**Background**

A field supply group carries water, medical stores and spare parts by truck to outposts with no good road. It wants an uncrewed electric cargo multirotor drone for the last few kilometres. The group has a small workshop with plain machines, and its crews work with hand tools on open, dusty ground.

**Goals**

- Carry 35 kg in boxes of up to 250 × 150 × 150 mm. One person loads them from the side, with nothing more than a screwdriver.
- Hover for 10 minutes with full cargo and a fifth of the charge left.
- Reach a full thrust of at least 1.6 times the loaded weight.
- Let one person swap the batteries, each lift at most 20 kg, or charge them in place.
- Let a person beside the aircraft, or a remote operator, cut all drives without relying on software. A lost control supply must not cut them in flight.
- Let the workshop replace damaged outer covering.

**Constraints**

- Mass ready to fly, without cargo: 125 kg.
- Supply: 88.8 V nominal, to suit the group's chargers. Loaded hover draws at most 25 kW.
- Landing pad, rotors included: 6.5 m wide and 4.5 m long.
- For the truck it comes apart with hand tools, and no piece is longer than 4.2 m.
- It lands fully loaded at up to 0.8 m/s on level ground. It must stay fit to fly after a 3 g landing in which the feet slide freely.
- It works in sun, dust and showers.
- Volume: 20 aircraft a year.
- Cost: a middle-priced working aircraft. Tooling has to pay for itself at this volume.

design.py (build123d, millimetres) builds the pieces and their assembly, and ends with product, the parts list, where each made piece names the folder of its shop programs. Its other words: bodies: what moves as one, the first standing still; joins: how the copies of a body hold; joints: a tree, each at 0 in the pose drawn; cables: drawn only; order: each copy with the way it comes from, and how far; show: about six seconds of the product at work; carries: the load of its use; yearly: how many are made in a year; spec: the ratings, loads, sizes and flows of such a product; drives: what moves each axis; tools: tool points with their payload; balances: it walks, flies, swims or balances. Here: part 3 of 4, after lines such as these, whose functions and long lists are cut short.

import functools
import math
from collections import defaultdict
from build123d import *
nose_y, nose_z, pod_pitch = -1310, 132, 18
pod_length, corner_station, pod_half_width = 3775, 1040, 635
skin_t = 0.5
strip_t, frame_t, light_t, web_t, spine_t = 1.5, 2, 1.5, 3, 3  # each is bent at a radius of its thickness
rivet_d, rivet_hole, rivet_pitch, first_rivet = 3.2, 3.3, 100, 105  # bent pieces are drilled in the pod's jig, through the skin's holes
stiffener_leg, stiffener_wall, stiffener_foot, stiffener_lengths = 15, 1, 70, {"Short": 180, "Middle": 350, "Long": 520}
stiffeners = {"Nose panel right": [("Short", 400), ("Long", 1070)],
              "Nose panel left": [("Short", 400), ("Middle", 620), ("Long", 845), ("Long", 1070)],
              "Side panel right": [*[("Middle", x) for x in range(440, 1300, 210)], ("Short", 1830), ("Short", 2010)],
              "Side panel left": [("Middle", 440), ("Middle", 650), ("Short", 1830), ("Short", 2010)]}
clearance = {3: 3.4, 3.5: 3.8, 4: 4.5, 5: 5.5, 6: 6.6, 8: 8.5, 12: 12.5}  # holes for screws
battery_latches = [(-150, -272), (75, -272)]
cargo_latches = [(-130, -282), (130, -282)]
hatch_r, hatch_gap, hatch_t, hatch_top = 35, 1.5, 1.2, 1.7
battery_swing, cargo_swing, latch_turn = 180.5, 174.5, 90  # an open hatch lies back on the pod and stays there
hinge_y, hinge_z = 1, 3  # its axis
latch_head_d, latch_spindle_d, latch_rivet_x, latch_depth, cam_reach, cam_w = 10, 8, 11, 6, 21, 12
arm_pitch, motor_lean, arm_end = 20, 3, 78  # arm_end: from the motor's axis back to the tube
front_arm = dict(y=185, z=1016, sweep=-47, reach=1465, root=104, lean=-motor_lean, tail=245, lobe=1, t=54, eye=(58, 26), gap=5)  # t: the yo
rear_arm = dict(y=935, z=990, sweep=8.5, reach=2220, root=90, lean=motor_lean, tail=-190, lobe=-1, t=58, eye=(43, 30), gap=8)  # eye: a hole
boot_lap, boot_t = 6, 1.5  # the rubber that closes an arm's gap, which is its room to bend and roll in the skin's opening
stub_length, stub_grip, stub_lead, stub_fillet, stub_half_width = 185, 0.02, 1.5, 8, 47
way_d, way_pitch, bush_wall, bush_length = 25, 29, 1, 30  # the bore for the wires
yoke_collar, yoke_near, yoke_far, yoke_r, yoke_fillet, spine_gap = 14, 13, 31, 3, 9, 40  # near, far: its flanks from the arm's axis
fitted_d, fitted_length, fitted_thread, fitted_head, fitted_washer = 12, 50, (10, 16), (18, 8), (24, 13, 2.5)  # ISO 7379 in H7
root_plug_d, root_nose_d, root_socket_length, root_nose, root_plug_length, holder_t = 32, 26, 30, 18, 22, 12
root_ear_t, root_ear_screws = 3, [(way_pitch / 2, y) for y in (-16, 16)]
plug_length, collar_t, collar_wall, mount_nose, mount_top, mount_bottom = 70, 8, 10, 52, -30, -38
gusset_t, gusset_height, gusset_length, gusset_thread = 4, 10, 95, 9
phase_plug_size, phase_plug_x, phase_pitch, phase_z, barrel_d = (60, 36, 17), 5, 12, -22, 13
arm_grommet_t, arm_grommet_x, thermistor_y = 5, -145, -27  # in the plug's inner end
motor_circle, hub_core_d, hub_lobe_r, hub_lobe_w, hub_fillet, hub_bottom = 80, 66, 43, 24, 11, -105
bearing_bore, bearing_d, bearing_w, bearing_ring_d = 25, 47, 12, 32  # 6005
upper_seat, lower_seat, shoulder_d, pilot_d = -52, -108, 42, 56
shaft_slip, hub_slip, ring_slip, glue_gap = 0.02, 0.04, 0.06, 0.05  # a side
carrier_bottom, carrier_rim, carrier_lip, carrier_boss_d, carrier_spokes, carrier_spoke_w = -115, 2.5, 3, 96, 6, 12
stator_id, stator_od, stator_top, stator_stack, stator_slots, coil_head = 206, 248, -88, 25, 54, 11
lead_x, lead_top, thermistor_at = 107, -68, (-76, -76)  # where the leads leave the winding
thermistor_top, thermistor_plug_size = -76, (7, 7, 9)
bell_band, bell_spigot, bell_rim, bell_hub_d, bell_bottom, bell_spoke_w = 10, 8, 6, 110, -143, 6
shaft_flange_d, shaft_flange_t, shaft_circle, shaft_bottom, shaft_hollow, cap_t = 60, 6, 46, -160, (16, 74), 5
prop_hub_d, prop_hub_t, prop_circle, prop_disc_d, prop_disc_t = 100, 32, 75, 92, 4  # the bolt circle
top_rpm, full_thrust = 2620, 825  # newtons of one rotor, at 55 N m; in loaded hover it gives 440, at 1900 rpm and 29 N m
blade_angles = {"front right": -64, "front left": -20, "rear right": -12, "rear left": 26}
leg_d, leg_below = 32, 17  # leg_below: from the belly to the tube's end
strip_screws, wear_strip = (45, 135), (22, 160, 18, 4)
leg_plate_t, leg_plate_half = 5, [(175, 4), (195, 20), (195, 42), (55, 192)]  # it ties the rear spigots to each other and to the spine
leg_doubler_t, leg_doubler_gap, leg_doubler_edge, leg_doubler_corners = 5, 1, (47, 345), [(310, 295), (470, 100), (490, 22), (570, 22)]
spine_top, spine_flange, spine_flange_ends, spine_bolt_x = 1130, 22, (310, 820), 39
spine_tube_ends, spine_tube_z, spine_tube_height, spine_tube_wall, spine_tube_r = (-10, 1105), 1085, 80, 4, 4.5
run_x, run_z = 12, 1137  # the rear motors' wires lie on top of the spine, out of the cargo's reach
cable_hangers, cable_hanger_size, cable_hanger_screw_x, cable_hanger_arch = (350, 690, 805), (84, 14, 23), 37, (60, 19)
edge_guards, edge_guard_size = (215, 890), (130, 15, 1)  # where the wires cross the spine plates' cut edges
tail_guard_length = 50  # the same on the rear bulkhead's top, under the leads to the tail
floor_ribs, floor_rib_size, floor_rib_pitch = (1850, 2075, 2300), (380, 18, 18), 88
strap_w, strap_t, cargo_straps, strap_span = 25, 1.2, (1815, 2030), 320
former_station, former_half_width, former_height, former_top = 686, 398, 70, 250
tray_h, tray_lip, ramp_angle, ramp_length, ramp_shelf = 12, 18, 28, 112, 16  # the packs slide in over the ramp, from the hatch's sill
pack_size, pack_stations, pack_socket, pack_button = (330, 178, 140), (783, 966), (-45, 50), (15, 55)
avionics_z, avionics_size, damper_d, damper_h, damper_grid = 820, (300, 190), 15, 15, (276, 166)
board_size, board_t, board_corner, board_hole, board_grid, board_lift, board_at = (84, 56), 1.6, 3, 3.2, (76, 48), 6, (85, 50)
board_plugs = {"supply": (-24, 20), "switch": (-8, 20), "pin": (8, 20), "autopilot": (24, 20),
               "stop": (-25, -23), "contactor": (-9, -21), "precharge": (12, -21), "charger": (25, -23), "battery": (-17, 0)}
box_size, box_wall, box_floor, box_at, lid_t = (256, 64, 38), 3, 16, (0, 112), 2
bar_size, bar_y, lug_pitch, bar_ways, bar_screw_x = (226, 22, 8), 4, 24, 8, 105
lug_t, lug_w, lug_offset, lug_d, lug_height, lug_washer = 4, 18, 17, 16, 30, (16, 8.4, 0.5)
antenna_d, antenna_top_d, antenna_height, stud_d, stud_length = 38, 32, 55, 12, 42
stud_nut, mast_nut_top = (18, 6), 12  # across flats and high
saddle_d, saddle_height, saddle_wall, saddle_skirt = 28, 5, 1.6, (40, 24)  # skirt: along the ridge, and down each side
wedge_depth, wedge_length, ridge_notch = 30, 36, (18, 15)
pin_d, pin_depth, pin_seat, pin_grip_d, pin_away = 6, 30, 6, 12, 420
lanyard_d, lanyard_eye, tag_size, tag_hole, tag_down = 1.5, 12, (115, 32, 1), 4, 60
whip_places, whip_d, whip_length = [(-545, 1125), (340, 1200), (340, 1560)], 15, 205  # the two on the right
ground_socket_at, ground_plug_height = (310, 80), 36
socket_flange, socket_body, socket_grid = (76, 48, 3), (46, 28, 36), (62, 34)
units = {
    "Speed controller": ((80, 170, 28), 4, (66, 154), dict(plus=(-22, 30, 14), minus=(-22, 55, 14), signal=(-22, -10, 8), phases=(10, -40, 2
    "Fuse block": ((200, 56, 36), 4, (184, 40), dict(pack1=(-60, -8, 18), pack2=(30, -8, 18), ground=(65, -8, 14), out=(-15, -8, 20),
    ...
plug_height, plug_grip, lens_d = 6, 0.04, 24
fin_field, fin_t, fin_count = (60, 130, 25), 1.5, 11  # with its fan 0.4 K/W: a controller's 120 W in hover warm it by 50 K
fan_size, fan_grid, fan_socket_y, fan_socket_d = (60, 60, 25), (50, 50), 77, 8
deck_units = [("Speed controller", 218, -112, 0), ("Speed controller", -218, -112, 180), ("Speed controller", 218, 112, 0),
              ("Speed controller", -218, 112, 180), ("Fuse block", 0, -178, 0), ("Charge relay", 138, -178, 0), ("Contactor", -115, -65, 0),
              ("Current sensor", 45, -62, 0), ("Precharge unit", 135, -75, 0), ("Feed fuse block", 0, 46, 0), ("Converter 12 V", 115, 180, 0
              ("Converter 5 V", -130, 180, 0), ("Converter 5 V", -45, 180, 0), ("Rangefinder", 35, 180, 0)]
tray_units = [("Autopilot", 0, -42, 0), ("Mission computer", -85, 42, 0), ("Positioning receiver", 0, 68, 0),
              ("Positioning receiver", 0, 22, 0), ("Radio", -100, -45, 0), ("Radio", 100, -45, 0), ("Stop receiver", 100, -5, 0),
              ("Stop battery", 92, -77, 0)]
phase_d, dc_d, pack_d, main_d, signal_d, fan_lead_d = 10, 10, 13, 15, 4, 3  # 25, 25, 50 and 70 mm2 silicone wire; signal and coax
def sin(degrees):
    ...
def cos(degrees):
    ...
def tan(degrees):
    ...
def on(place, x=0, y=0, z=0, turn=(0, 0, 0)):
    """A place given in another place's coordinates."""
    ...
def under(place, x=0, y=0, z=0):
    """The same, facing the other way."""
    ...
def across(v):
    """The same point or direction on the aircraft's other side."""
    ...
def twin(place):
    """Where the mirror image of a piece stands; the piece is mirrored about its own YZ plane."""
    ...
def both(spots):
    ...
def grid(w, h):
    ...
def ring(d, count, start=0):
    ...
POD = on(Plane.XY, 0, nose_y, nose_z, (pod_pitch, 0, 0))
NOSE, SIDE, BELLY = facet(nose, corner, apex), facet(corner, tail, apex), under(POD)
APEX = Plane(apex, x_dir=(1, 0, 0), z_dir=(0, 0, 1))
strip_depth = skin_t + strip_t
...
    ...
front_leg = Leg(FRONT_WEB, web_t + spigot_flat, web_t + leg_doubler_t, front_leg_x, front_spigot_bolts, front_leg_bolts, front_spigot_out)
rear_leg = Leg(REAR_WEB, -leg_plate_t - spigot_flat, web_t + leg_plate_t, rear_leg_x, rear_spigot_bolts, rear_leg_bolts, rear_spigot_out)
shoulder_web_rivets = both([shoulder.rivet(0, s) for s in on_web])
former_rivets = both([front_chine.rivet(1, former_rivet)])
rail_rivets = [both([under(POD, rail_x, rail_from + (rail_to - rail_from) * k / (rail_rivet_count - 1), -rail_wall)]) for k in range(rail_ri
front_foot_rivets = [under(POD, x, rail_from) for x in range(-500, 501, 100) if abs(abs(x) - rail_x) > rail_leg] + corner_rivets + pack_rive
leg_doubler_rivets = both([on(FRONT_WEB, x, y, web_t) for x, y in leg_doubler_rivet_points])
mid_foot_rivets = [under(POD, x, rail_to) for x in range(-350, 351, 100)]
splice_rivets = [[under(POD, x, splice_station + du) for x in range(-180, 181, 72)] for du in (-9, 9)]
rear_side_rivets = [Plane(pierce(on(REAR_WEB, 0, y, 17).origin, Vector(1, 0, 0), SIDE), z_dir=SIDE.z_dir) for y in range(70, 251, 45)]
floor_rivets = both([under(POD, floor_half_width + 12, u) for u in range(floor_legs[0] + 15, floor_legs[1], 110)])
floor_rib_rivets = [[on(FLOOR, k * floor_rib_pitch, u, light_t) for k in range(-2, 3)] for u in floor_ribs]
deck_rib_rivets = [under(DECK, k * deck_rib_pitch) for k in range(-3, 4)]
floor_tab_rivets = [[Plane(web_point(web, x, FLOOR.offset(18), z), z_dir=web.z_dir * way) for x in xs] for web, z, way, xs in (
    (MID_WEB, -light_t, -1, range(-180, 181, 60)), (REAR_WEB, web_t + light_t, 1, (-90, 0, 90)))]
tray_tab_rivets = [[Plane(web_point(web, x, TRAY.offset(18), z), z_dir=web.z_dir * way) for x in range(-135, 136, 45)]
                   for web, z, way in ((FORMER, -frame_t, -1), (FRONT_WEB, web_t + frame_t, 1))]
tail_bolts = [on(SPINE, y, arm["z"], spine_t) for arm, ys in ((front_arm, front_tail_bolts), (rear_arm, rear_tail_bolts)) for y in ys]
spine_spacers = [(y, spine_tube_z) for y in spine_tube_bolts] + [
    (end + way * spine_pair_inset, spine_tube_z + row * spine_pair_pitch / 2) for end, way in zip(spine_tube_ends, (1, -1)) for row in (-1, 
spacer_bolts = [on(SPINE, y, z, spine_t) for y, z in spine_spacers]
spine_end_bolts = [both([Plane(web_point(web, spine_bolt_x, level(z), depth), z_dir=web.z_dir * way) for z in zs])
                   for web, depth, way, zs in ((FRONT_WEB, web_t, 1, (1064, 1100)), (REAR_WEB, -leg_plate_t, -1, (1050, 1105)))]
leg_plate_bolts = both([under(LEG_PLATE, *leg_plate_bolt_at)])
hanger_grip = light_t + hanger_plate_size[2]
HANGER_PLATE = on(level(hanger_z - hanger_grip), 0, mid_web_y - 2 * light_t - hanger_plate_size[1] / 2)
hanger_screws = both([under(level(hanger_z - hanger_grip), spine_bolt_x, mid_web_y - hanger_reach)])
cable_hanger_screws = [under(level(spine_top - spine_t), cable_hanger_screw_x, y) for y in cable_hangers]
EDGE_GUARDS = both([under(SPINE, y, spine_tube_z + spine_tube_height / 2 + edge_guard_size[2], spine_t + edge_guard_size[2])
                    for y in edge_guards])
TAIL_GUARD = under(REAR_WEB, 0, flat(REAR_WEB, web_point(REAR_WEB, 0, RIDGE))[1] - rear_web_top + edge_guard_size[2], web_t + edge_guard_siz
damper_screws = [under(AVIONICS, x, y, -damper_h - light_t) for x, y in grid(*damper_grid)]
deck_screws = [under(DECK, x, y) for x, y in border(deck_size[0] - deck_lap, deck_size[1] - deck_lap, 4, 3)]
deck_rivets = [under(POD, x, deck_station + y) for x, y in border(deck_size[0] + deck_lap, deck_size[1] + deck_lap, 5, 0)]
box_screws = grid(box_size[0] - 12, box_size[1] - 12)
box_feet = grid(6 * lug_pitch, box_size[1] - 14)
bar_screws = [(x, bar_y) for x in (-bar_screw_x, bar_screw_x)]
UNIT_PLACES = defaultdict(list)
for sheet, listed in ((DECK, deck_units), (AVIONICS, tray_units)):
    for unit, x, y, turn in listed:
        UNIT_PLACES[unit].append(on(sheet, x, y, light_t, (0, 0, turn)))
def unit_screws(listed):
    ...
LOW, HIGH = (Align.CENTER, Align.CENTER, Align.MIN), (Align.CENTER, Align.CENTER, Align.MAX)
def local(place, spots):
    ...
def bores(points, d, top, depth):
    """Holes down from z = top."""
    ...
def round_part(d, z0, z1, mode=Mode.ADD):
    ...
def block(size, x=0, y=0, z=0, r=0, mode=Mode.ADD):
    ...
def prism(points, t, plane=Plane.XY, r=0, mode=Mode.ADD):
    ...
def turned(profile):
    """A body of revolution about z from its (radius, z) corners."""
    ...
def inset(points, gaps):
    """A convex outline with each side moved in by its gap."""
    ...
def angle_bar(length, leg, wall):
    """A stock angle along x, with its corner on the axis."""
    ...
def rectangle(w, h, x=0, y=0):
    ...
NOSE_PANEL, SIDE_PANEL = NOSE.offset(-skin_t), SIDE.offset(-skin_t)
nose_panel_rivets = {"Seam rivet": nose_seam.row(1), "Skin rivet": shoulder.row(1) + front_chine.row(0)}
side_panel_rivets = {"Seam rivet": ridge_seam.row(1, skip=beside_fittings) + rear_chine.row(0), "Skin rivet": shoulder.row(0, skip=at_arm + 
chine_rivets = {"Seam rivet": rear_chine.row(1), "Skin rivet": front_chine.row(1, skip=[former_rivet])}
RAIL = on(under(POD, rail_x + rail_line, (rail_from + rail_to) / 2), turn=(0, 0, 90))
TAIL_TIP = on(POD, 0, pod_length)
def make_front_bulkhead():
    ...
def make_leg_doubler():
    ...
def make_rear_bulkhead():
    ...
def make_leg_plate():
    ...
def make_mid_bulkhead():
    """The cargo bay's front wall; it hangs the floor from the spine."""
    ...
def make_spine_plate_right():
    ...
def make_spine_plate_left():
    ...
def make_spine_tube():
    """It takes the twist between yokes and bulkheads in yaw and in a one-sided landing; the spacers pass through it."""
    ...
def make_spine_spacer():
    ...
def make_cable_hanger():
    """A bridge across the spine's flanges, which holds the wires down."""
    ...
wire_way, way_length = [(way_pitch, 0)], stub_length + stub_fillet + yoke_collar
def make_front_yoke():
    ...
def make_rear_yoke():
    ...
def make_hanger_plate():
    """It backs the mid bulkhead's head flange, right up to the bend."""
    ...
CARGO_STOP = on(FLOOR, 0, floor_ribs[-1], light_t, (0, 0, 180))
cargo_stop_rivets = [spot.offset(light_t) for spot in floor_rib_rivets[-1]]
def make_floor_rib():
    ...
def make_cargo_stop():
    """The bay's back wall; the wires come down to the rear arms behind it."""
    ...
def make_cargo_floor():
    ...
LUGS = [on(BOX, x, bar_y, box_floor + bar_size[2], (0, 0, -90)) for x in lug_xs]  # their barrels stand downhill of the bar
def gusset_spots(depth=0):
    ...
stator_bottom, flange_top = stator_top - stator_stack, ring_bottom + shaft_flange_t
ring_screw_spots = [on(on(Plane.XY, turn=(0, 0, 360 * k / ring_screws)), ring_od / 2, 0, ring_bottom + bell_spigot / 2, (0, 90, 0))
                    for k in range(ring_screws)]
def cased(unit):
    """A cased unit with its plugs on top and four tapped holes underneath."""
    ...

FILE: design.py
def make_speed_controller():
    with BuildPart() as part:
        cased("Speed controller")
        with GridLocations((fin_field[0] - fin_t) / (fin_count - 1), 0, fin_count, 1):
            Box(fin_t, fin_field[1], fin_field[2], align=HIGH)
        with Locations(*grid(*fan_grid)):
            Box(9, 8, fin_field[2], align=HIGH)
        bores(grid(*fan_grid), 3, 9 - fin_field[2], 9)
        with Locations((0, fan_socket_y)):
            Cylinder(fan_socket_d / 2, plug_height, align=HIGH)
    return part.part


def make_fan():
    side, _, height = fan_size
    with BuildPart() as part:
        block(fan_size, r=4)
        round_part(side - 3, 0, height, Mode.SUBTRACT)
        round_part(46, height - 2, height)
        round_part(42, height - 2, height, Mode.SUBTRACT)
        round_part(30, 2, height)
        for size in ((side, 2, 2), (2, side, 2)):
            block(size, z=height - 2)
        bores(grid(*fan_grid), clearance[3], height, height)
    return part.part


def make_rangefinder():
    """Its lens looks straight down."""
    with BuildPart() as part:
        cased("Rangefinder")
        with Locations(Location((0, 0, 5), (-pod_pitch, 0, 0))):
            Cylinder(lens_d / 2 - 2, 20, align=HIGH)
    return part.part


def make_battery_pack():
    with BuildPart() as part:
        block(pack_size, r=8)
        block((40, 20, 14), *pack_socket, pack_size[2] - 14, r=4, mode=Mode.SUBTRACT)
        with Locations((*pack_button, pack_size[2])):
            Cylinder(8, 1, align=LOW)
        for hand in (-1, 1):  # grips
            block((36, 90, 22), hand * pack_size[0] / 2, z=pack_size[2] - 42, r=6, mode=Mode.SUBTRACT)
    return part.part


def make_pack_plug():
    with BuildPart() as part:
        block((40 + plug_grip, 20 + plug_grip, 13), z=-13, r=4)
        block((46, 34, 24), r=4)
    return part.part


def make_pack_strap():
    x, z = pack_size[0] / 2 + 2 * frame_t, frame_t + pack_size[2]
    with BuildPart() as part:
        path = [(-x, tray_lip + 5), (-x, 0), (pack_size[0] / 2, 0), (pack_size[0] / 2, z), (-pack_size[0] / 2, z)]
        prism(inset(path, -strap_t), strap_w, Plane.XZ.offset(-strap_w / 2))
        prism(path, strap_w, Plane.XZ.offset(-strap_w / 2), mode=Mode.SUBTRACT)
        block((40, strap_w + 8, 8), 100, z=z + strap_t, r=3)
    return part.part


def make_cargo_strap():
    with BuildPart() as part:
        path = rectangle(strap_span - 2, light_t, 0, light_t / 2)
        prism(inset(path, -strap_t), strap_w, Plane.XZ.offset(-strap_w / 2))
        prism(path, strap_w, Plane.XZ.offset(-strap_w / 2), mode=Mode.SUBTRACT)
        block((40, strap_w + 8, 8), -90, z=light_t + strap_t, r=3)
    return part.part

def make_cable_lug():
    with BuildPart() as part:
        block((lug_offset + lug_w / 2, lug_w, lug_t), (lug_offset - lug_w / 2) / 2, r=3)
        with Locations((lug_offset, 0)):
            Cylinder(lug_d / 2, lug_height, align=LOW)
        bores([(0, 0)], lug_washer[1], lug_t, lug_t)
    return part.part


def make_damper():
    with BuildPart() as part:
        round_part(damper_d, 0, damper_h)
        for top in (6.5, damper_h):
            bores([(0, 0)], 4, top, 6.5)
    return part.part


def make_wire_bush():
    """It lines the inner mouth of a stub's wire way, and is split to go in after the wires."""
    return make_washer(way_d - 2 * glue_gap, way_d - 2 * bush_wall, bush_length)


def studded(profile):
    """A ridge fitting on its M12 x 1 stud."""
    turned([(0, -stud_length), (stud_d / 2, -stud_length), (stud_d / 2, 0), *profile])


def make_helical_antenna():
    with BuildPart() as part:
        studded([(antenna_d / 2, 0), (antenna_d / 2, 10), (antenna_top_d / 2, antenna_height), (0, antenna_height)])
        fillet(part.edges().filter_by(GeomType.CIRCLE).sort_by(Axis.Z)[-1], 3)
    return part.part


def make_arming_switch():
    with BuildPart() as part:
        studded([(14, 0), (14, 12), (10, 17), (0, 17)])
        block((5, 30, 9), z=12, r=2)
    return part.part


def make_pin_switch():
    with BuildPart() as part:
        studded([(10, 0), (10, pin_seat), (0, pin_seat)])
        bores([(0, 0)], pin_d + 0.1, pin_seat, pin_depth + 2)
    return part.part


def make_safety_pin():
    with BuildPart() as part:
        turned([(0, -pin_depth), (pin_d / 2 - 1, -pin_depth), (pin_d / 2, 1 - pin_depth), (pin_d / 2, 0), (pin_grip_d / 2, 0),
                (pin_grip_d / 2, 32), (0, 32)])
        with Locations((0, 0, 30)):
            Cylinder(5.5, 44, rotation=(0, 70, 0))
    return part.part


def make_lanyard():
    """One eye is closed round the pin's grip, the other through the tag."""
    tag, r = Plane(local(PIN, [TAG])[0]), (pin_grip_d + lanyard_d) / 2
    eye = on(tag, (lanyard_d - tag_hole - lanyard_eye) / 2 + 0.03, 0, tag_size[2] / 2, (90, 0, 0))
    with BuildPart() as part:
        with BuildLine() as path:
            Spline((-r - 0.2, 0, 8), (-42, 0, -8), on(eye, -lanyard_eye / 2 - 0.2).origin, tangents=[(-1, 0, 0), tag.x_dir])
        with BuildSketch(Plane(path.line @ 0, z_dir=path.line % 0)):
            Circle(0.45 * lanyard_d)
        sweep()
        for place, radius in ((Plane.XY.offset(8), r), (eye, lanyard_eye / 2)):
            with Locations(on(place, turn=(0, 0, 90))):
                Torus(radius, lanyard_d / 2)
    return part.part


def make_warning_tag():
    with BuildPart() as part:
        block(tag_size, tag_size[0] / 2 - 8, r=4)
        bores([(0, 0)], tag_hole, tag_size[2], tag_size[2])
    return part.part


def make_whip_antenna():
    with BuildPart() as part:
        turned([(0, -10), (3, -10), (3, 0), (whip_d / 2 + 2, 0), (whip_d / 2 + 2, 75), (whip_d / 2, 80), (whip_d / 2, whip_length), (0, whip_length)])
    return part.part


def make_ground_socket():
    with BuildPart() as part:
        block(socket_flange, r=5)
        block(socket_body, z=-socket_body[2], r=3)
        block((40, 22, 23), z=-20, r=3, mode=Mode.SUBTRACT)
        bores(grid(*socket_grid), clearance[4], socket_flange[2], socket_flange[2])
    return part.part


def make_ground_plug():
    with BuildPart() as part:
        block((40 + plug_grip, 22 + plug_grip, 20), z=-20, r=3)
        block((48, 28, ground_plug_height), r=4)
        with Locations(Location((0, 2, ground_plug_height + 26), (105, 0, 0))):  # pull loop
            Torus(30, 4)
    return part.part


def make_supply_plug():
    with BuildPart() as part:
        block((80, 56, 26), 40, r=4)
    return part.part


# ---------------------------------------------------------------- standard parts
heads = {"ISO4762": {3: (5.5, 3), 4: (7, 4), 5: (8.5, 5), 6: (10, 6), 8: (13, 8)},
         "ISO7380": {3: (5.7, 1.65), 4: (7.6, 2.2), 5: (9.5, 2.75), 6: (10.5, 3.3), 8: (14, 4.4)}, "TAPPING": {3.5: (6.6, 2.9)}}
nuts = {4: (7, 3.2, 5), 5: (8, 4.7, 6.2), 6: (10, 5.2, 7), 8: (13, 6.8, 9.2), 10: (16, 8.4, 11.4)}


def make_screw(standard, d, length):
    head, high = heads[standard][d]
    rim, crown = (0.9 * high, 0.45 * head) if standard == "ISO4762" else (0.3 * high, 0.27 * head)
    with BuildPart() as part:
        turned([(0, -length), (0.4 * d, -length), (d / 2, 0.1 * d - length), (d / 2, 0), (head / 2, 0), (head / 2, rim), (crown, high), (0, high)])
        with BuildSketch(Plane.XY.offset(high)):
            RegularPolygon(0.8 * crown if standard != "ISO4762" else 0.45 * d, 6)
        extrude(amount=-0.55 * high, mode=Mode.SUBTRACT)
    return part.part


def make_shoulder_screw():
    (d, thread_length), (head, high), r = fitted_thread, fitted_head, fitted_d / 2 - 0.01
    with BuildPart() as part:
        turned([(0, -fitted_length - thread_length), (d / 2, -fitted_length - thread_length), (d / 2, -fitted_length), (r, -fitted_length),
                (r, 0), (head / 2, 0), (head / 2, high), (0, high)])
        with BuildSketch(Plane.XY.offset(high)):
            RegularPolygon(3, 6, major_radius=False)
        extrude(amount=-0.6 * high, mode=Mode.SUBTRACT)
    return part.part


def make_nut(d, flats=None, high=None):
    """With a nylon insert, unless its sizes are given."""
    flats, high, total = (flats, high, high) if flats else nuts[d]
    with BuildPart() as part:
        with BuildSketch():
            RegularPolygon(flats / 2, 6, major_radius=False)
        extrude(amount=high)
        round_part(0.9 * flats, 0, total)
        round_part(d, 0, total, Mode.SUBTRACT)
    return part.part


def make_washer(od, bore, t):
    with BuildPart() as part:
        round_part(od, 0, t)
        round_part(bore, 0, t, Mode.SUBTRACT)
    return part.part


def make_clinch_nut():
    with BuildPart() as part:
        turned([(2, -0.9), (2.7, -0.9), (2.7, 0), (3.95, 0), (3.95, 2), (2, 2)])
    return part.part


def make_rivet(grip):
    r, head = rivet_d / 2, 0.875 * rivet_d
    with BuildPart() as part:
        turned([(0, -grip - 1.9), (0.5 * head, -grip - 1.5), (head, -grip), (r, -grip), (r, 0), (head, 0), (0.5 * head, 1.5), (0, 1.9)])
    return part.part


# ---------------------------------------------------------------- assembly
places, bodies, spins = defaultdict(list), defaultdict(list), {}
order, joins, joints, drives, cables = [], [], [], [], []
UP, DOWN, LEFT, FORE, AFT = (Vector(v) for v in ((0, 0, 1), (0, 0, -1), (-1, 0, 0), (0, -1, 0), (0, 1, 0)))
FRAME = "frame"


def xyz(v):
    return [round(c, 5) for c in Vector(v)]


def stand(piece, spot, body=FRAME):
    """Stands a copy of a piece at its place, and gives the copy's name."""
    places[piece].append(spot.location)
    bodies[body].append(f"{piece}-{len(places[piece])}")
    return bodies[body][-1]


def step(steps, copies, way=None, travel=40, **more):
    steps.append({"put": copies, **({"from": xyz(way), "travel": travel} if way else {}), **more})


def fit(steps, piece, spot, way=None, travel=40, body=FRAME, **more):
    step(steps, [copy := stand(piece, spot, body)], way, travel, **more)
    return copy


def fasten(steps, piece, spots, travel=30, body=FRAME):
    """Fasteners go in along their own axes; those that are parallel share a step."""
    rows = defaultdict(list)
    for spot in spots:
        rows[tuple(xyz(spot.z_dir))].append(stand(piece, spot, body))
    for way, copies in rows.items():
        step(steps, copies, Vector(way), travel)
    return [copy for copies in rows.values() for copy in copies]


def bolt(steps, screw, nut, spots, grip, nut_travel=14):
    fasten(steps, screw, spots, grip + 25)
    fasten(steps, nut, [under(spot, z=-grip) for spot in spots], nut_travel)


def group(steps, name, inner, way, travel):
    steps.append({"group": name, "steps": inner})
    step(steps, ["@" + name], way, travel)


def glue(copy, *others):
    joins.extend([copy, other, "glue"] for other in others)


def stiffen(steps, name, face, hand=lambda p: p):
    """Stands a panel with the angles that are bonded inside it."""
    copy = fit(steps, name, hand(face))
    for size, x in stiffeners[name]:
        spot = on(under(face, x, stiffener_foot + stiffener_lengths[size] / 2), turn=(0, 0, 90))
        glue(fit(steps, f"{size} stiffener", hand(spot), -hand(face).z_dir), copy)
    return copy


ARMS = [("Front", front_arm), ("Rear", rear_arm)]


def fit_units(steps, listed, sheet, screw):
    for unit in dict.fromkeys(u[0] for u in listed):
        for place in UNIT_PLACES[unit]:
            fit(steps, unit, place, UP if unit == "Rangefinder" else sheet.z_dir)
    fasten(steps, screw, unit_screws(listed))


def build_spine():
    fit(order, "Spine plate right", SPINE)
    for name, arm in ARMS:
        fit(order, f"{name} yoke", yoke_place(arm), DOWN, 80)
    fit(order, "Spine tube", on(SPINE, 0, spine_tube_z, -spine_gap / 2), LEFT)
    fasten(order, "Spine spacer", [under(SPINE, y, z) for y, z in spine_spacers], spine_gap + 10)
    fit(order, "Spine plate left", twin(SPINE), path=[xyz(LEFT * 1), xyz(UP * 170)])
    # Toughened methacrylate adhesive on both abraded flanks; the bolts are tightened before it sets
    glue("Spine tube-1", "Spine plate right-1", "Spine plate left-1")
    grip, washer_t = spine_gap + 2 * spine_t, fitted_washer[2]
    fasten(order, "Washer M12", both(tail_bolts))
    bolt(order, "Shoulder screw", "Lock nut M10", [spot.offset(washer_t) for spot in tail_bolts], grip + 2 * washer_t, nut_travel=18)
    bolt(order, "Cap screw M8x60", "Lock nut M8", spacer_bolts, grip)
    for y in cable_hangers:
        fit(order, "Cable hanger", on(level(spine_top), 0, y), UP)
    fasten(order, "Tapping screw 3.5x13", both(cable_hanger_screws), 16)
    for place in EDGE_GUARDS:
        glue(fit(order, "Edge guard", place, UP), "Spine tube-1")
    for name, arm in ARMS:
        for mouth in both([on(stub_place(arm), way_pitch, 0, -way_length - 3)]):
            glue(fit(order, "Wire bush", mouth, path=[xyz(-mouth.z_dir * (bush_length + yoke_fillet)), xyz(DOWN * 80)]), f"{name} yoke-1")


def build_frame():
    doubled = []
    fit(doubled, "Front bulkhead", FRONT_WEB)
    for place in LEG_DOUBLERS:
        fit(doubled, "Leg doubler", place, -FRONT_WEB.z_dir)
    fasten(doubled, "Doubler rivet", leg_doubler_rivets)
    group(order, "front bulkhead", doubled, FRONT_WEB.z_dir, 60)
    fit(order, "Rear bulkhead", REAR_WEB, -REAR_WEB.z_dir, 60)
    fit(order, "Leg plate", LEG_PLATE, -REAR_WEB.z_dir)
    glue(fit(order, "Tail guard", TAIL_GUARD, REAR_WEB.y_dir), "Rear bulkhead-1")
    bolt(order, "Cap screw M6x16", "Lock nut M6", spine_end_bolts[0], web_t + spine_t, nut_travel=80)
    bolt(order, "Cap screw M6x20", "Lock nut M6", spine_end_bolts[1], leg_plate_t + web_t + spine_t, nut_travel=35)
    bolt(order, "Cap screw M6x16", "Lock nut M6", leg_plate_bolts, leg_plate_t + web_t)
    fit(order, "Tail belly panel", POD, BELLY.z_dir)
    fasten(order, "Bulkhead rivet", splice_rivets[1])
    for name, leg in (("Front spigot", front_leg), ("Rear spigot", rear_leg)):
        for hand in (lambda p: p, left_hand):
            fit(order, name, hand(leg.spigot), -hand(leg.spigot).z_dir, leg.spigot_in + 40)
            fasten(order, "Cap screw M8x40", [hand(spot) for spot in leg.web_bolts], 120)  # class 10.9, threaded through both walls
    ribbed, wall = [], []
    floor = fit(ribbed, "Cargo floor", FLOOR)
    for u in floor_ribs:
        fit(ribbed, "Floor rib", on(FLOOR, 0, u, -light_t), -FLOOR.z_dir)
    fasten(ribbed, "Floor rivet", sum(floor_rib_rivets[:-1], []))
    fit(ribbed, "Cargo stop", CARGO_STOP, FLOOR.z_dir)
    fasten(ribbed, "Floor tail rivet", cargo_stop_rivets)
    group(order, "floor", ribbed, -POD.y_dir, 30)
    fit(wall, "Mid bulkhead", MID_WEB)
    for x, y in grid(*damper_grid):
        fit(wall, "Damper", on(AVIONICS, x, y, -damper_h), FORE)
    fasten(wall, "Button screw M4x6", damper_screws)
    tray = []
    fit(tray, "Avionics tray", AVIONICS)
    for x, y in grid(*board_grid):
        joins.append([fit(tray, "Standoff", on(BOARD, x, y, -board_lift - light_t), AFT, 20), "Avionics tray-1", "press"])
    fit_units(tray, tray_units, AVIONICS, "Button screw M3x8")
    fit(tray, "Arming board", BOARD, FORE)
    fasten(tray, "Button screw M3x6", [on(BOARD, x, y, board_t) for x, y in grid(*board_grid)])
    group(wall, "avionics", tray, FORE, 40)
    fasten(wall, "Button screw M4x6", [on(AVIONICS, x, y, light_t) for x, y in grid(*damper_grid)])
    group(order, "mid bulkhead", wall, FORE + DOWN, 40)
    fit(order, "Hanger plate", HANGER_PLATE, FORE)
    bolt(order, "Cap screw M6x20", "Lock nut M6", hanger_screws, hanger_grip + spine_t)
    fasten(order, "Floor rivet", floor_tab_rivets[0])
    fasten(order, "Floor tail rivet", floor_tab_rivets[1])
    for u in cargo_straps:
        joins.append([fit(order, "Cargo strap", on(FLOOR, 0, u), in_place="threaded"), floor, "tie"])
    fit(order, "Battery tray", TRAY, -POD.y_dir)
    fit(order, "Nose former", FORMER, -POD.y_dir)
    fasten(order, "Tray rivet", tray_tab_rivets[0])
    fasten(order, "Tray tail rivet", tray_tab_rivets[1])


def build_belly():
    under_side = []
    fit(under_side, "Belly panel", POD)
    doubler = []
    fit(doubler, "Deck doubler", DECK.offset(light_t))
    for spot in deck_screws:
        joins.append([fit(doubler, "Clinch nut", under(spot, z=-light_t - strip_t), POD.z_dir, 10), "Deck doubler-1", "press"])
    group(under_side, "deck doubler", doubler, POD.z_dir, 20)
    fasten(under_side, "Skin rivet", deck_rivets)
    for place in WHIPS:
        fit(under_side, "Whip antenna", place, place.z_dir)
        fasten(under_side, "Antenna nut M6", [under(place, z=-skin_t)])
    group(order, "belly", under_side, BELLY.z_dir, 60)
    fasten(order, "Front foot rivet", front_foot_rivets)
    fasten(order, "Bulkhead rivet", splice_rivets[0])
    fasten(order, "Skin rivet", mid_foot_rivets + floor_rivets)
    fasten(order, "Belly rail", both([RAIL]))
    fasten(order, "Shoulder rivet", rail_rivets[0])
    fasten(order, "Bulkhead rivet", sum(rail_rivets[1:], []))
    for name, seam in (("Front chine", front_chine), ("Rear chine", rear_chine)):
        out = -seam.facets[1].y_dir
        fit(order, name, seam.place, out, 60)
        fit(order, name, on(twin(seam.facets[1]), -seam.length, 0, -seam.depth), across(out), 60)
    for rivet, spots in chine_rivets.items():
        fasten(order, rivet, both(spots))
    fasten(order, "Former rivet", former_rivets)


def build_legs():
    for name, leg in (("Front leg", front_leg), ("Rear leg", rear_leg)):
        for hand in (lambda p: p, left_hand):
            tube, side = hand(leg.tube), -1 if leg is front_leg else 1  # the belly is close over the rear legs' bolts
            steps, foot = [], on(tube, z=-leg.length)
            copy = fit(steps, name, tube)
            glue(fit(steps, "Foot plug", foot, -tube.z_dir), copy)
            skid = Plane(on(foot, leg_d / 2).origin, x_dir=tube.z_dir, z_dir=tube.x_dir)
            fit(steps, "Wear strip", skid, skid.z_dir)
            fasten(steps, "Button screw M3x8", [on(skid, z, 0, wear_strip[3]) for z in strip_screws])
            group(order, copy.lower(), steps, -tube.z_dir, leg.spigot_out + 20)
            bolt(order, "Cap screw M5x40", "Lock nut M5", [on(tube, side * leg_d / 2, 0, -z, (0, side * 90, 0)) for z in leg.cross_bolts], leg_d)


FANS = [under(place, z=-fin_field[2]) for place in UNIT_PLACES["Speed controller"]]


def build_power_deck():
    steps, up = [], DECK.z_dir
    fit(steps, "Power deck", DECK)
    fit(steps, "Deck rib", DECK.offset(light_t), up)
    fasten(steps, "Floor rivet", deck_rib_rivets)
    fit_units(steps, deck_units, DECK, "Button screw M4x8")
    fasten(steps, "Fan", FANS)
    fasten(steps, "Cap screw M3x30", [on(fan, x, y, fan_size[2]) for fan in FANS for x, y in grid(*fan_grid)], 40)
    fit(steps, "Bus box", BOX, up)
    fasten(steps, "Tapping screw 3.5x9.5", [under(BOX, x, y, -light_t) for x, y in box_feet])
    fit(steps, "Bus bar", on(BOX, 0, bar_y, box_floor), up)
    fasten(steps, "Tapping screw 3.5x16", [on(BOX, x, y, box_floor + bar_size[2]) for x, y in bar_screws])
    fasten(steps, "Cable lug", LUGS)
    fasten(steps, "Spring washer M8", [lug.offset(lug_t) for lug in LUGS])
    fasten(steps, "Cap screw M8x16", [lug.offset(lug_t + lug_washer[2]) for lug in LUGS])
    fit(steps, "Bus lid", BOX.offset(box_size[2]), up)
    fasten(steps, "Tapping screw 3.5x9.5", [on(BOX, x, y, box_size[2] + lid_t) for x, y in box_screws])
    group(order, "power deck", steps, -up, 90)
    fasten(order, "Button screw M4x8", deck_screws)


PACKS = [on(TRAY, 0, u, frame_t, (0, 0, turn)) for u, turn in zip(pack_stations, (0, 180))]
PACK_PLUGS = [on(POD, *POD.to_local_coords(on(pack, *pack_socket, pack_size[2]).origin)) for pack in PACKS]


def build_batteries():
    """Through the hatch's opening, along the former and down the ramp; the first pack is then pushed uphill to the back of the tray."""
    ramp, out = (POD.x_dir * cos(ramp_angle) + POD.z_dir * sin(ramp_angle)) * (ramp_length + frame_t), POD.x_dir * (pack_size[0] + 200)
    to_former = POD.y_dir * (former_station + frame_t + 1 - pack_stations[0] + pack_size[1] / 2)
    for pack, plug, u in zip(PACKS[::-1], PACK_PLUGS[::-1], pack_stations[::-1]):
        downhill = [POD.y_dir * (pack_stations[0] - u)] * (u != pack_stations[0])
        copy = fit(order, "Battery pack", pack, path=[xyz(move) for move in (*downhill, ramp, to_former, out)])
        strap = fit(order, "Pack strap", on(TRAY, 0, u), in_place="tied")
        lead = fit(order, "Pack plug", plug, path=[xyz(move) for move in (POD.z_dir * 16, *downhill, out)])
        joins.extend([[strap, copy, "tie"], [strap, "Battery tray-1", "tie"], [lead, copy, "press"]])
    hang_hatch(order, "Battery", BATTERY_HATCH, battery_latches, battery_swing)


def hatch_parts(steps, name, place, panel_copy):
    frame = fit(steps, f"{name} doubler", place.offset(-strip_depth), -place.z_dir)
    glue(frame, panel_copy)
    glue(fit(steps, f"{name} gasket", place.offset(-skin_t), place.z_dir), frame)


def hang_hatch(steps, name, place, latches, swing):
    """The hatch on its hinge, with two quarter-turn latches whose cams pass under the doubler."""
    body, out = f"{name.lower()} hatch", place.z_dir
    framed = []
    lid = fit(framed, f"{name} hatch", place.offset(hatch_top - hatch_t), body=body)
    glue(fit(framed, f"{name} hatch frame", place.offset(hatch_frame_z), -out, body=body), lid)
    for k, (x, y) in enumerate(latches, 1):
        latch, seat = f"{name.lower()} latch {k}", on(place, x, y, hatch_frame_z)
        step(framed, pair := [stand("Latch housing", seat, body), stand("Latch cam", seat, latch)], -out)
        joints.append({"name": latch, "type": "hinge", "on": body, "moves": latch, "at": xyz(seat.origin), "axis": xyz(out if x < 0 else -out),
                       "range": [0, latch_turn], "holds_by": pair})
    fasten(framed, "Hatch frame rivet", latch_rivets(place, latches), body=body)
    steps.append({"group": body, "steps": framed})  # it is hooked in by its cams and swung down
    step(steps, ["@" + body], turn={"at": xyz(on(place, 0, y - cam_reach + 1.5, -strip_depth).origin), "axis": xyz(place.x_dir), "angle": 10},
         path=[xyz(place.y_dir * 18), xyz(out * 60)])
    step(steps, [stand("Hinge frame leaf", place), stand("Hinge hatch leaf", place, body)], out)
    fasten(steps, "Hinge frame rivet", hinge_rivets(place, False))
    fasten(steps, "Hinge hatch rivet", hinge_rivets(place, True), body=body)
    joints.insert(0, {"name": body, "type": "hinge", "on": FRAME, "moves": body, "at": xyz(on(place, 0, hinge_y, hinge_z).origin),
                      "axis": xyz(-place.x_dir), "range": [0, swing], "holds_by": "hand",
                      "after": {f"{name.lower()} latch {k}": latch_turn for k in (1, 2)}})


def build_top():
    for piece, hand in (("Shoulder strip right", lambda p: p), ("Shoulder strip left", twin)):
        fit(order, piece, hand(shoulder.place), hand(stub_place(front_arm)).z_dir, 120)
    right, left, ridge = [], [], []
    stiffen(right, "Side panel right", SIDE_PANEL)
    group(order, "right side", right, stub_place(rear_arm).z_dir, 160)
    fit(order, "Ground socket", SOCKET, SIDE.z_dir, 60)
    fasten(order, "Button screw M4x10", socket_screws)
    step(order, [stand("Lock nut M4", under(spot, z=-socket_flange[2] - skin_t)) for spot in socket_screws],
         path=[xyz(-SIDE.z_dir * (socket_body[2] + 2)), xyz((LEFT * 1.5 + UP * 0.5) * pod_half_width)])
    fit(ridge, "Ridge strip", ridge_seam.place)
    for name, piece in (("switch", "Arming switch"), ("pin", "Pin switch"), ("antenna", "Helical antenna")):
        place = FITTINGS[name]
        glue(fit(ridge, "Ridge wedge", place.offset(-saddle_height), -place.z_dir), "Ridge strip-1")
        fit(ridge, "Ridge saddle", place.offset(-saddle_height), place.z_dir)
        fit(ridge, piece, place, place.z_dir, 60)
        fit(ridge, "Antenna nut M12", under(place, z=-saddle_height - wedge_depth), -place.z_dir, 15)
    order.append({"group": "ridge", "steps": ridge})
    step(order, ["@ridge"], path=[xyz(LEFT * 25), xyz(UP * 120)])
    for rivet, spots in side_panel_rivets.items():
        fasten(order, rivet, spots)
    mast = []
    fit(mast, "Apex block", APEX)
    glue(fit(mast, "Antenna nut M12", under(APEX, z=mast_nut_top), DOWN, 70), "Apex block-1")
    fit(mast, "Helical antenna", MAST, UP, 60)
    group(order, "mast", mast, LEFT + FORE + UP, 60)
    fit(order, "Tail tip", TAIL_TIP, twin(SIDE).z_dir)
    hatch_parts(left, "Cargo", CARGO_HATCH, stiffen(left, "Side panel left", SIDE_PANEL, twin))
    hang_hatch(left, "Cargo", CARGO_HATCH, cargo_latches, cargo_swing)
    group(order, "left side", left, twin(stub_place(rear_arm)).z_dir, 160)
    for rivet, spots in side_panel_rivets.items():
        fasten(order, rivet, [twin(spot) for spot in spots])
    fasten(order, "Shoulder rivet", shoulder_web_rivets)
    fasten(order, "Bulkhead rivet", both(rear_side_rivets))
    fit(order, "Nose tip", POD, POD.z_dir)
    plain = []
    stiffen(plain, "Nose panel left", NOSE_PANEL, twin)
    group(order, "left nose", plain, twin(NOSE).z_dir, 60)
    fit(order, "Nose strip", nose_seam.place, -twin(NOSE).z_dir, 15)
    front = []
    hatch_parts(front, "Battery", BATTERY_HATCH, stiffen(front, "Nose panel right", NOSE_PANEL))
    group(order, "right nose", front, NOSE.z_dir, 60)
    for rivet, spots in nose_panel_rivets.items():
        fasten(order, rivet, both(spots))
    sides, noses = [f"Side panel {s}-1" for s in ("right", "left")], [f"Nose panel {s}-1" for s in ("right", "left")]
    for k, side in enumerate(("right", "left")):  # the seams that face the sky are riveted wet, on polysulphide sealant, which is wiped to a fillet
        glue(sides[k], "Ridge strip-1", f"Shoulder strip {side}-1", f"Rear chine-{k + 1}")
        glue(noses[k], "Nose strip-1", f"Shoulder strip {side}-1", f"Front chine-{k + 1}")
    glue("Apex block-1", *sides, *noses)
    glue("Nose tip-1", "Belly panel-1", *noses)
    glue("Tail tip-1", "Tail belly panel-1", *sides)


def build_motor(name, motor, rotor, body):
    """The stator's side and the rotor are built apart; the shaft then goes up through both bearings."""
    steps, turning, up = [], [], motor.z_dir
    hub = fit(steps, "Motor hub", motor)
    inner_rings = []
    for z in (upper_seat - bearing_w, lower_seat):
        rings = [stand("Bearing outer ring", motor.offset(z)), stand("Bearing inner ring", rotor.offset(z), body)]
        step(steps, rings, -up, 70)
        joins.append([rings[0], hub, "press"])
        inner_rings.append(rings[1])
        if z != lower_seat:
            fit(steps, "Outer spacer", motor.offset(lower_seat + bearing_w), -up, 60)
            fit(steps, "Inner spacer", rotor.offset(lower_seat + bearing_w), -up, 60, body)
    carrier = fit(steps, "Stator carrier", motor, -up)
    fasten(steps, "Cap screw M6x20", [under(motor, x, y, carrier_bottom) for x, y in ring(motor_circle, 4, 45)])
    stator = [stand("Stator stack", motor), stand("Stator winding", motor)]
    step(steps, stator, up, 100)
    glue(stator[0], carrier)
    fit(turning, "Rotor bell", rotor, body=body)
    shaft = fit(turning, "Rotor shaft", rotor, up, 50, body)
    fasten(turning, "Button screw M5x16", [on(rotor, x, y, flange_top) for x, y in ring(shaft_circle, 6)], body=body)
    flux_ring = fit(turning, "Flux ring", rotor, up, body=body)
    fasten(turning, "Button screw M3x8", [Plane(rotor.location * spot.location) for spot in ring_screw_spots], body=body)
    magnets = fit(turning, "Magnet ring", rotor, up, 50, body)
    glue(magnets, flux_ring)
    joins.extend([copy, shaft, "press"] for copy in inner_rings)
    group(steps, f"{name} bell", turning, -up, 90)
    fit(steps, "Shaft cap", rotor.offset(upper_seat), up, body=body)
    fasten(steps, "Button screw M8x20", [rotor.offset(upper_seat + cap_t)], body=body)
    group(order, f"{name} motor", steps, -up, 40)
    joins.append([fit(order, "Thermistor plug", on(motor, *thermistor_at, thermistor_top), up, 10), stator[1], "press"])
    fasten(order, "Cap screw M8x25", [on(motor, x, y, mount_top) for x, y in ring(motor_circle, 4, 45)])
    joints.append({"name": body, "type": "hinge", "on": FRAME, "moves": body, "at": xyz(motor.offset(stator_top).origin), "axis": xyz(up)})
    drives.append({"joint": body, "by": [stator[0], magnets], "rated": 30, "peak": 55, "speed": top_rpm * 6})

def plug_in_arm(name, arm, side, tube):
    """With its two screws out, an arm pulls off with its motor and wires: the root plug parts by itself."""
    tip = stub_place(arm) if side == "right" else left_hand(stub_place(arm))
    skin = SIDE if side == "right" else on(twin(SIDE), z=boot_t, turn=(0, 180, 0))
    glue(fit(order, f"{name} boot", skin, tip.z_dir, stub_length), f"Side panel {side}-1")
    fit(order, "Root socket", on(tip, way_pitch), tip.z_dir)  # its crimped contacts pass the stub one by one and click in
    fasten(order, "Button screw M3x8", [on(tip, x, y, root_ear_t) for x, y in root_ear_screws])
    held, steps = [], []
    holder = fit(held, "Plug holder", tip.offset(root_socket_length + root_plug_length))
    glue(fit(held, "Root plug", on(tip, way_pitch, 0, root_socket_length), -tip.z_dir), holder)
    glue(holder, copy := fit(steps, f"{name} arm", tube))
    group(steps, f"{name.lower()} {side} plug", held, -tip.z_dir, stub_length + 80)
    group(order, f"{name.lower()} {side} arm", steps, tip.z_dir, stub_length + 50)
    fasten(order, "Button screw M6x16", root_screw_spots(tube), 18)
    return copy


def build_arms():
    for name, arm in ARMS:
        for side, hand, sign in (("right", lambda p: p, 1), ("left", left_hand, -1)):
            tube, motor, label = hand(tube_place(arm, arm["root"])), hand(motor_place(arm)), f"{name.lower()} {side}"
            body = f"{label} rotor"
            steps, boom = [], plug_in_arm(name, arm, side, tube)
            glue(mount := fit(steps, f"Motor mount {side}", motor), boom)
            seat = Plane(on(motor, arm_grommet_x + arm_grommet_t * (sign < 0)).origin, x_dir=motor.y_dir * sign, z_dir=motor.x_dir * sign)
            glue(fit(steps, "Arm grommet", seat, -motor.x_dir), mount)
            fit(steps, "Mount gusset", on(motor, 0, sign * oval_half_width + gusset_t * (sign > 0), 0, (90, 0, 0)), motor.y_dir * sign)
            fasten(steps, "Button screw M4x10", [hand(Plane(motor_place(arm).location * s.location)) for s in gusset_spots(gusset_t)])
            group(order, f"{label} mount", steps, tube.x_dir, plug_length + 20)
            fasten(order, "Button screw M5x10", [hand(spot) for spot in tip_screw_spots(motor_place(arm))])
            rotor = Plane(motor.origin, x_dir=motor.z_dir.cross(Vector(sin(blade_angles[label]), -cos(blade_angles[label]))), z_dir=motor.z_dir)
            build_motor(label, motor, rotor, body)
            fit(order, "Phase plug", motor.offset(mount_top), motor.z_dir)
            fasten(order, "Button screw M3x8", [on(motor, x, y, mount_top + 3) for x, y in phase_plug_screws])
            spins[body] = -sign if arm is front_arm else sign
            fit(order, "Propeller anticlockwise" if spins[body] > 0 else "Propeller clockwise", rotor.offset(bell_bottom), -motor.z_dir, body=body)
            disc = rotor.offset(bell_bottom - prop_hub_t - prop_disc_t)
            fit(order, "Propeller disc", disc, -motor.z_dir, body=body)
            fasten(order, "Cap screw M6x50", [under(disc, x, y) for x, y in ring(prop_circle, 6, 30)], 60, body)


def build_ground_gear():
    pin = fit(order, "Safety pin", PIN, PIN.z_dir, body="safety pin")
    tag = fit(order, "Warning tag", TAG, TAG.z_dir, body="safety pin")
    lanyard = fit(order, "Lanyard", PIN, body="safety pin", in_place="threaded")
    joins.extend([[lanyard, pin, "tie"], [lanyard, tag, "tie"]])
    joints.append({"name": "safety pin", "type": "slide", "on": FRAME, "moves": "safety pin", "at": xyz(PIN.origin), "axis": xyz(PIN.z_dir),
                   "range": [0, pin_away], "loose": True})
    joins.append([fit(order, "Ground plug", GROUND_PLUG, SIDE.z_dir), "Ground socket-1", "press"])
    fit(order, "Supply plug", SUPPLY_PLUG, UP)


# ---------------------------------------------------------------- wiring
RED, BLACK, BROWN, GREY = "#a3262e rubber", "black rubber", "#a8452f rubber", "dark grey rubber"


def run(points, radius):
    """Stations along a run with rounded corners; their x is carried along without twist."""
    heading = (points[1] - points[0]).normalized()
    stations = [Plane(points[0], z_dir=heading)]
    for here, beyond in zip(points[1:], points[2:]):
        onward = (beyond - here).normalized()
        angle, side = heading.get_angle(onward), stations[-1].x_dir
        if angle > 0.5:
            axis = Axis((0, 0, 0), heading.cross(onward))
            spoke = heading.cross(axis.direction) * radius
            centre = here - heading * radius * tan(angle / 2) - spoke
            stations += [Plane(centre + spoke.rotate(axis, a), x_dir=side.rotate(axis, a), z_dir=heading.rotate(axis, a))
                         for a in ((0, angle / 2, angle) if angle > 45 else (0, angle))]
        heading = onward
    return stations + [Plane(points[-1], x_dir=stations[-1].x_dir, z_dir=heading)]


def wire(d, finish, stations, body=FRAME):
    cables.append({"d": d, "finish": finish, "through": [[body, xyz(s.origin), xyz(s.z_dir)] for s in stations]})


def link(d, finish, a, out_a, b, out_b, *via):
    """A wire that leaves each of two terminals square to it."""
    wire(d, finish, run([a.origin, a.offset(out_a).origin, *via, b.offset(out_b).origin, b.origin], 3.2 * d))


def hoop(d, finish, a, b, height, sheet=DECK):
    """A wire between two terminals on one sheet, `height` above it."""
    link(d, finish, a, height - sheet.to_local_coords(a.origin).Z, b, height - sheet.to_local_coords(b.origin).Z)


def drape(start, points, end):
    """Stations of a loose lead from one terminal through points to another."""
    chain = [start.origin, *map(Vector, points), end.origin]
    return [start, *[Plane(b, z_dir=(c - b).normalized() + (b - a).normalized()) for a, b, c in zip(chain, chain[1:], chain[2:])], end.reverse()]


def plug(unit, name, copy=0):
    size, _, _, plugs = units[unit]
    return on(UNIT_PLACES[unit][copy], *plugs[name][:2], size[2] + plug_height)


def lug(way):
    return on(LUGS[way], lug_offset, 0, lug_height)


def board_plug(name):
    return on(BOARD, *board_plugs[name], board_t)


def in_pod(x, u, h):
    return on(POD, x, u, h).origin


def from_socket(d, finish, x, y, end, out):
    """A lead from the back of the ground socket, inward over the controllers."""
    start = under(SOCKET, x, y, -socket_body[2])
    _, u, h = POD.to_local_coords(start.offset(18).origin)
    link(d, finish, start, 18, end, out, in_pod(390, u, h), in_pod(290, u, 145 + y))


def wire_power():
    for k, (pack, way) in enumerate(zip(PACK_PLUGS, (2, 4))):
        for x, finish, end in ((-11, RED, plug("Fuse block", f"pack{k + 1}")), (11, BLACK, lug(way))):
            start = on(pack, x, 17, 14, (-90, 0, 0))
            link(pack_d, finish, start, 80, end, POD.to_local_coords(start.origin).Z - POD.to_local_coords(end.origin).Z)
    hoop(main_d, RED, plug("Fuse block", "out"), plug("Contactor", "feed"), 125)
    hoop(main_d, RED, plug("Contactor", "out"), plug("Current sensor", "feed"), 125)
    hoop(main_d, RED, plug("Current sensor", "out"), plug("Feed fuse block", "feed"), 105)
    for k, way in enumerate((7, 0, 6, 1)):
        hoop(dc_d, RED, plug("Feed fuse block", f"out{k + 1}"), plug("Speed controller", "plus", k), 85 + 12 * (k // 2))
        hoop(dc_d, BLACK, lug(way), plug("Speed controller", "minus", k), 112 + 12 * (k // 2))
        start, end = under(UNIT_PLACES["Speed controller"][k], 0, fan_socket_y, -plug_height), on(FANS[k], 0, -fan_size[1] / 2, fan_size[2] / 2)
        wire(fan_lead_d, BLACK, run([start.origin, on(FANS[k], 0, -fan_socket_y, fan_size[2] / 2).origin, end.origin], 4 * fan_lead_d))
    for x, finish, end in ((-11, RED, plug("Charge relay", "feed")), (11, BLACK, lug(5))):
        from_socket(dc_d, finish, x, 0, end, 145 - POD.to_local_coords(end.origin).Z)
    hoop(dc_d, RED, plug("Charge relay", "out"), plug("Fuse block", "ground"), 80)
    hoop(signal_d, RED, plug("Fuse block", "aux4"), plug("Precharge unit", "feed"), 62)
    hoop(signal_d, RED, plug("Precharge unit", "out"), plug("Contactor", "bypass"), 88)
    for k, (unit, copy) in enumerate((("Converter 5 V", 0), ("Converter 5 V", 1), ("Converter 12 V", 0))):
        hoop(signal_d, RED, plug("Fuse block", f"aux{k + 1}"), plug(unit, "plus", copy), 182)
        hoop(signal_d, BLACK, on(lug(3), 0, 5 * (k - 1)), plug(unit, "minus", copy), 72)


def wire_signals():
    pilot = lambda name: plug("Autopilot", name)
    rising = [(plug("Speed controller", "signal", k), pilot(f"esc{k + 1}")) for k in range(4)] + [
        (plug("Current sensor", "signal"), pilot("sensor")), (plug("Rangefinder", "signal"), pilot("range")),
        *[(plug("Converter 5 V", "out1", k), pilot(f"supply{k + 1}")) for k in (0, 1)],
        (plug("Converter 12 V", "out1"), plug("Mission computer", "supply")), (plug("Converter 12 V", "out2"), board_plug("supply")),
        (plug("Contactor", "coil"), board_plug("contactor")), (plug("Precharge unit", "coil"), board_plug("precharge"))]
    for low, high in rising:  # each has the slack to let the deck down by 100, where its plugs are reached
        if low.origin.Y < 100:
            link(signal_d, GREY, low, 160 - DECK.to_local_coords(low.origin).Z, high, 55)
        else:
            link(signal_d, GREY, low, 30, high, 150, Vector(low.origin.X, 215, 715))
    for k in (0, 1):
        hoop(signal_d, GREY, pilot(f"gnss{k + 1}"), plug("Positioning receiver", "link", k), 52, AVIONICS)
        hoop(signal_d, GREY, pilot(f"radio{k + 1}"), plug("Radio", "link", k), 58, AVIONICS)
        link(signal_d, GREY, on(PACK_PLUGS[k], 0, 17, 20, (-90, 0, 0)), 250, pilot(f"pack{k + 1}"), 60)
    from_socket(signal_d, GREY, 0, -9, plug("Charge relay", "coil"), 100)
    from_socket(signal_d, GREY, 0, 0, pilot("charger"), 90)
    from_socket(signal_d, GREY, 0, 9, board_plug("charger"), 110)
    for whip, (x, u), end in zip(WHIPS, whip_places, (plug("Radio", "coax", 0), plug("Radio", "coax", 1), plug("Stop receiver", "coax"))):
        link(signal_d, BLACK, under(whip, z=-10), 14, end, 70, in_pod(0.85 * x, min(u + 200, 1560), 70))
    hoop(signal_d, GREY, pilot("computer"), plug("Mission computer", "link"), 64, AVIONICS)
    hoop(signal_d, GREY, pilot("board"), board_plug("autopilot"), 70, AVIONICS)
    hoop(signal_d, GREY, plug("Stop receiver", "link"), board_plug("stop"), 46, AVIONICS)
    hoop(signal_d, GREY, plug("Stop battery", "out"), board_plug("battery"), 41, AVIONICS)
    for name, start, x, z, drop in (("switch", board_plug("switch"), 2.2, 14, 30), ("pin", board_plug("pin"), -2.2, 14, 18),
                                    ("antenna", plug("Positioning receiver", "coax", 0), 0, 0, 0)):
        stud, y, z = under(FITTINGS[name], z=-stud_length), 160 + 2 * x + z / 2, run_z - 9 + 1.3 * z
        onward = [Vector(x, stud.origin.Y, z)]
        if drop:  # to the tail: on either side of the antenna's lead, then over the rear bulkhead
            onward = [Vector(x, 850, z), Vector(3 * x, 920, z), Vector(3 * x, 1000, z), Vector(3 * x, 1080, 1215), stud.offset(drop).origin]
        wire(signal_d, BLACK, run([start.origin, Vector(start.origin.X, 215, start.origin.Z), Vector(110, y + 30, 1000), Vector(27, y, z + 3),
                                   Vector(x, y + 30, z), *onward, stud.origin], 3.2 * signal_d))
    stud = under(MAST, z=-stud_length)
    link(signal_d, BLACK, plug("Positioning receiver", "coax", 1), 45, stud, 70, Vector(-110, 190, 1000), Vector(-27, 165, run_z - 6))


def wire_arms():
    """Three phases and the thermistor lead run as a bundle from each controller to its stub's socket, and from the arm's plug to the motor."""
    cores, thin_core = ring(1.17 * phase_d, 3), (-0.82 * phase_d, 0)
    for k, (arm, side) in enumerate((a, s) for a in (front_arm, rear_arm) for s in (1, -1)):
        hand = (lambda v: v) if side > 0 else across
        motor, start = motor_place(arm), plug("Speed controller", "phases", k)
        point = lambda x, y, z: hand(on(motor, x, y, z).origin)
        way = lambda s: hand(on(stub_place(arm), way_pitch, 0, s).origin)
        turn, out = way(-way_length - 36), hand(motor.x_dir)
        via = [turn + DOWN * 130 + FORE * 5] if arm is front_arm else [Vector(side * x, y, z) for x, y, z in (
            (100, 215, 960), (run_x + 18, 200, run_z + 8), (run_x, spine_flange_ends[0], run_z), (run_x, spine_flange_ends[1] + 10, run_z),
            (abs(turn.X), turn.Y, run_z + 19))]
        bundle = run([start.origin, start.offset(150).origin, *via, turn, way(-6)], 36)
        root = Plane(way(root_socket_length + root_plug_length + holder_t), x_dir=DOWN, z_dir=out)
        end = phase_plug_x - phase_plug_size[0] / 2
        for core, (y, lift) in zip(sorted(cores, key=lambda p: on(root, *p).origin.dot(hand(motor.y_dir))), phase_ways):
            wire(phase_d, RED, [on(s, *core) for s in bundle])
            wire(phase_d, RED, [on(root, *core)] + [Plane(point(x, y, z), z_dir=out) for x, z in (
                (-arm_end - plug_length - 20, lift), (-arm_end - 10, lift), (end, phase_z))])
            wire(phase_d - 2, BROWN, run([point(lead_x + 5, y, lead_top), point(lead_x + 14, y, 24), point(52, y, phase_z),
                                          point(end + phase_plug_size[0], y, phase_z)], 26))
        y, z = thermistor_way
        x_end, y_end = thermistor_at
        tail_end = run([point(-arm_end - plug_length - 20, y, z), point(-48, y, z), point(-48, y_end, z - 6),
                        point(x_end, y_end, z - 32), point(x_end, y_end, thermistor_top + thermistor_plug_size[2])], 13)
        wire(signal_d, BLACK, [on(s, *thin_core) for s in bundle])
        wire(signal_d, BLACK, [on(root, *thin_core)] + tail_end)


def wire_ground_gear():
    leads = [(BLACK, 11, [(665, -78, 575), (760, -140, 495), (850, -220, 370), (905, -310, 220), (935, -370, 80), (1030, -420, 12),
                          (1200, -480, 10), (1460, -540, 10), (1700, -540, 10), (1810, -620, 12), (1770, -720, 55), (1670, -700, 130),
                          (1625, -600, 160), (1690, -500, 100), (1830, -490, 22), (1990, -520, 14), (2100, -520, 110), (1955, -505, 230),
                          (1810, -480, 120), (1900, -470, 22), (2060, -490, 12)]),
             (RED, -11, [(655, -110, 545), (765, -180, 445), (870, -270, 340), (905, -345, 190), (920, -400, 60), (1010, -450, 10),
                         (1270, -620, 10), (1610, -730, 10), (2000, -660, 10)])]
    for finish, x, points in leads:
        wire(15, finish, drape(on(GROUND_PLUG, x, -14, ground_plug_height - 14, (90, 0, 0)), points, on(SUPPLY_PLUG, 0, 1.2 * x, 13, (0, -90, 0))))


if __name__ == "__main__":
    for build in (build_spine, build_frame, build_belly, build_legs, build_power_deck, build_top, build_arms, build_batteries, build_ground_gear,
                  wire_power, wire_signals, wire_arms, wire_ground_gear):
        build()

    def copies(piece, shape):
        return [place * shape for place in places[piece]]

    assembly = Compound(children=[
        *copies("Spine plate right", make_spine_plate_right()),  # Spine plate right
        *copies("Front yoke", make_front_yoke()),  # Front yoke
        *copies("Rear yoke", make_rear_yoke()),  # Rear yoke
        *copies("Spine tube", make_spine_tube()),  # Spine tube
        *copies("Spine spacer", make_spine_spacer()),  # Spine spacer
        *copies("Cable hanger", make_cable_hanger()),  # Cable hanger
        *copies("Spine plate left", make_spine_plate_left()),  # Spine plate left
        *copies("Cap screw M8x60", make_screw("ISO4762", 8, 60)),  # Cap screw M8x60
        *copies("Lock nut M8", make_nut(8)),  # Lock nut M8
        *copies("Lock nut M6", make_nut(6)),  # Lock nut M6
        *copies("Washer M12", make_washer(*fitted_washer)),  # Washer M12
        *copies("Shoulder screw", make_shoulder_screw()),  # Shoulder screw
        *copies("Lock nut M10", make_nut(10)),  # Lock nut M10
        *copies("Tapping screw 3.5x13", make_screw("TAPPING", 3.5, 13)),  # Tapping screw 3.5x13
        *copies("Edge guard", angle_bar(*edge_guard_size)),  # Edge guard
        *copies("Tail guard", angle_bar(tail_guard_length, *edge_guard_size[1:])),  # Tail guard
        *copies("Wire bush", make_wire_bush()),  # Wire bush
        *copies("Leg plate", make_leg_plate()),  # Leg plate
        *copies("Front bulkhead", make_front_bulkhead()),  # Front bulkhead
        *copies("Leg doubler", make_leg_doubler()),  # Leg doubler
        *copies("Doubler rivet", make_rivet(web_t + leg_doubler_t)),  # Doubler rivet
        *copies("Rear bulkhead", make_rear_bulkhead()),  # Rear bulkhead
        *copies("Cap screw M6x16", make_screw("ISO4762", 6, 16)),  # Cap screw M6x16
        *copies("Cargo floor", make_cargo_floor()),  # Cargo floor
        *copies("Floor rib", make_floor_rib()),  # Floor rib
        *copies("Hanger plate", make_hanger_plate()),  # Hanger plate
        *copies("Mid bulkhead", make_mid_bulkhead()),  # Mid bulkhead
        *copies("Cargo stop", make_cargo_stop()),  # Cargo stop
        *copies("Damper", make_damper()),  # Damper
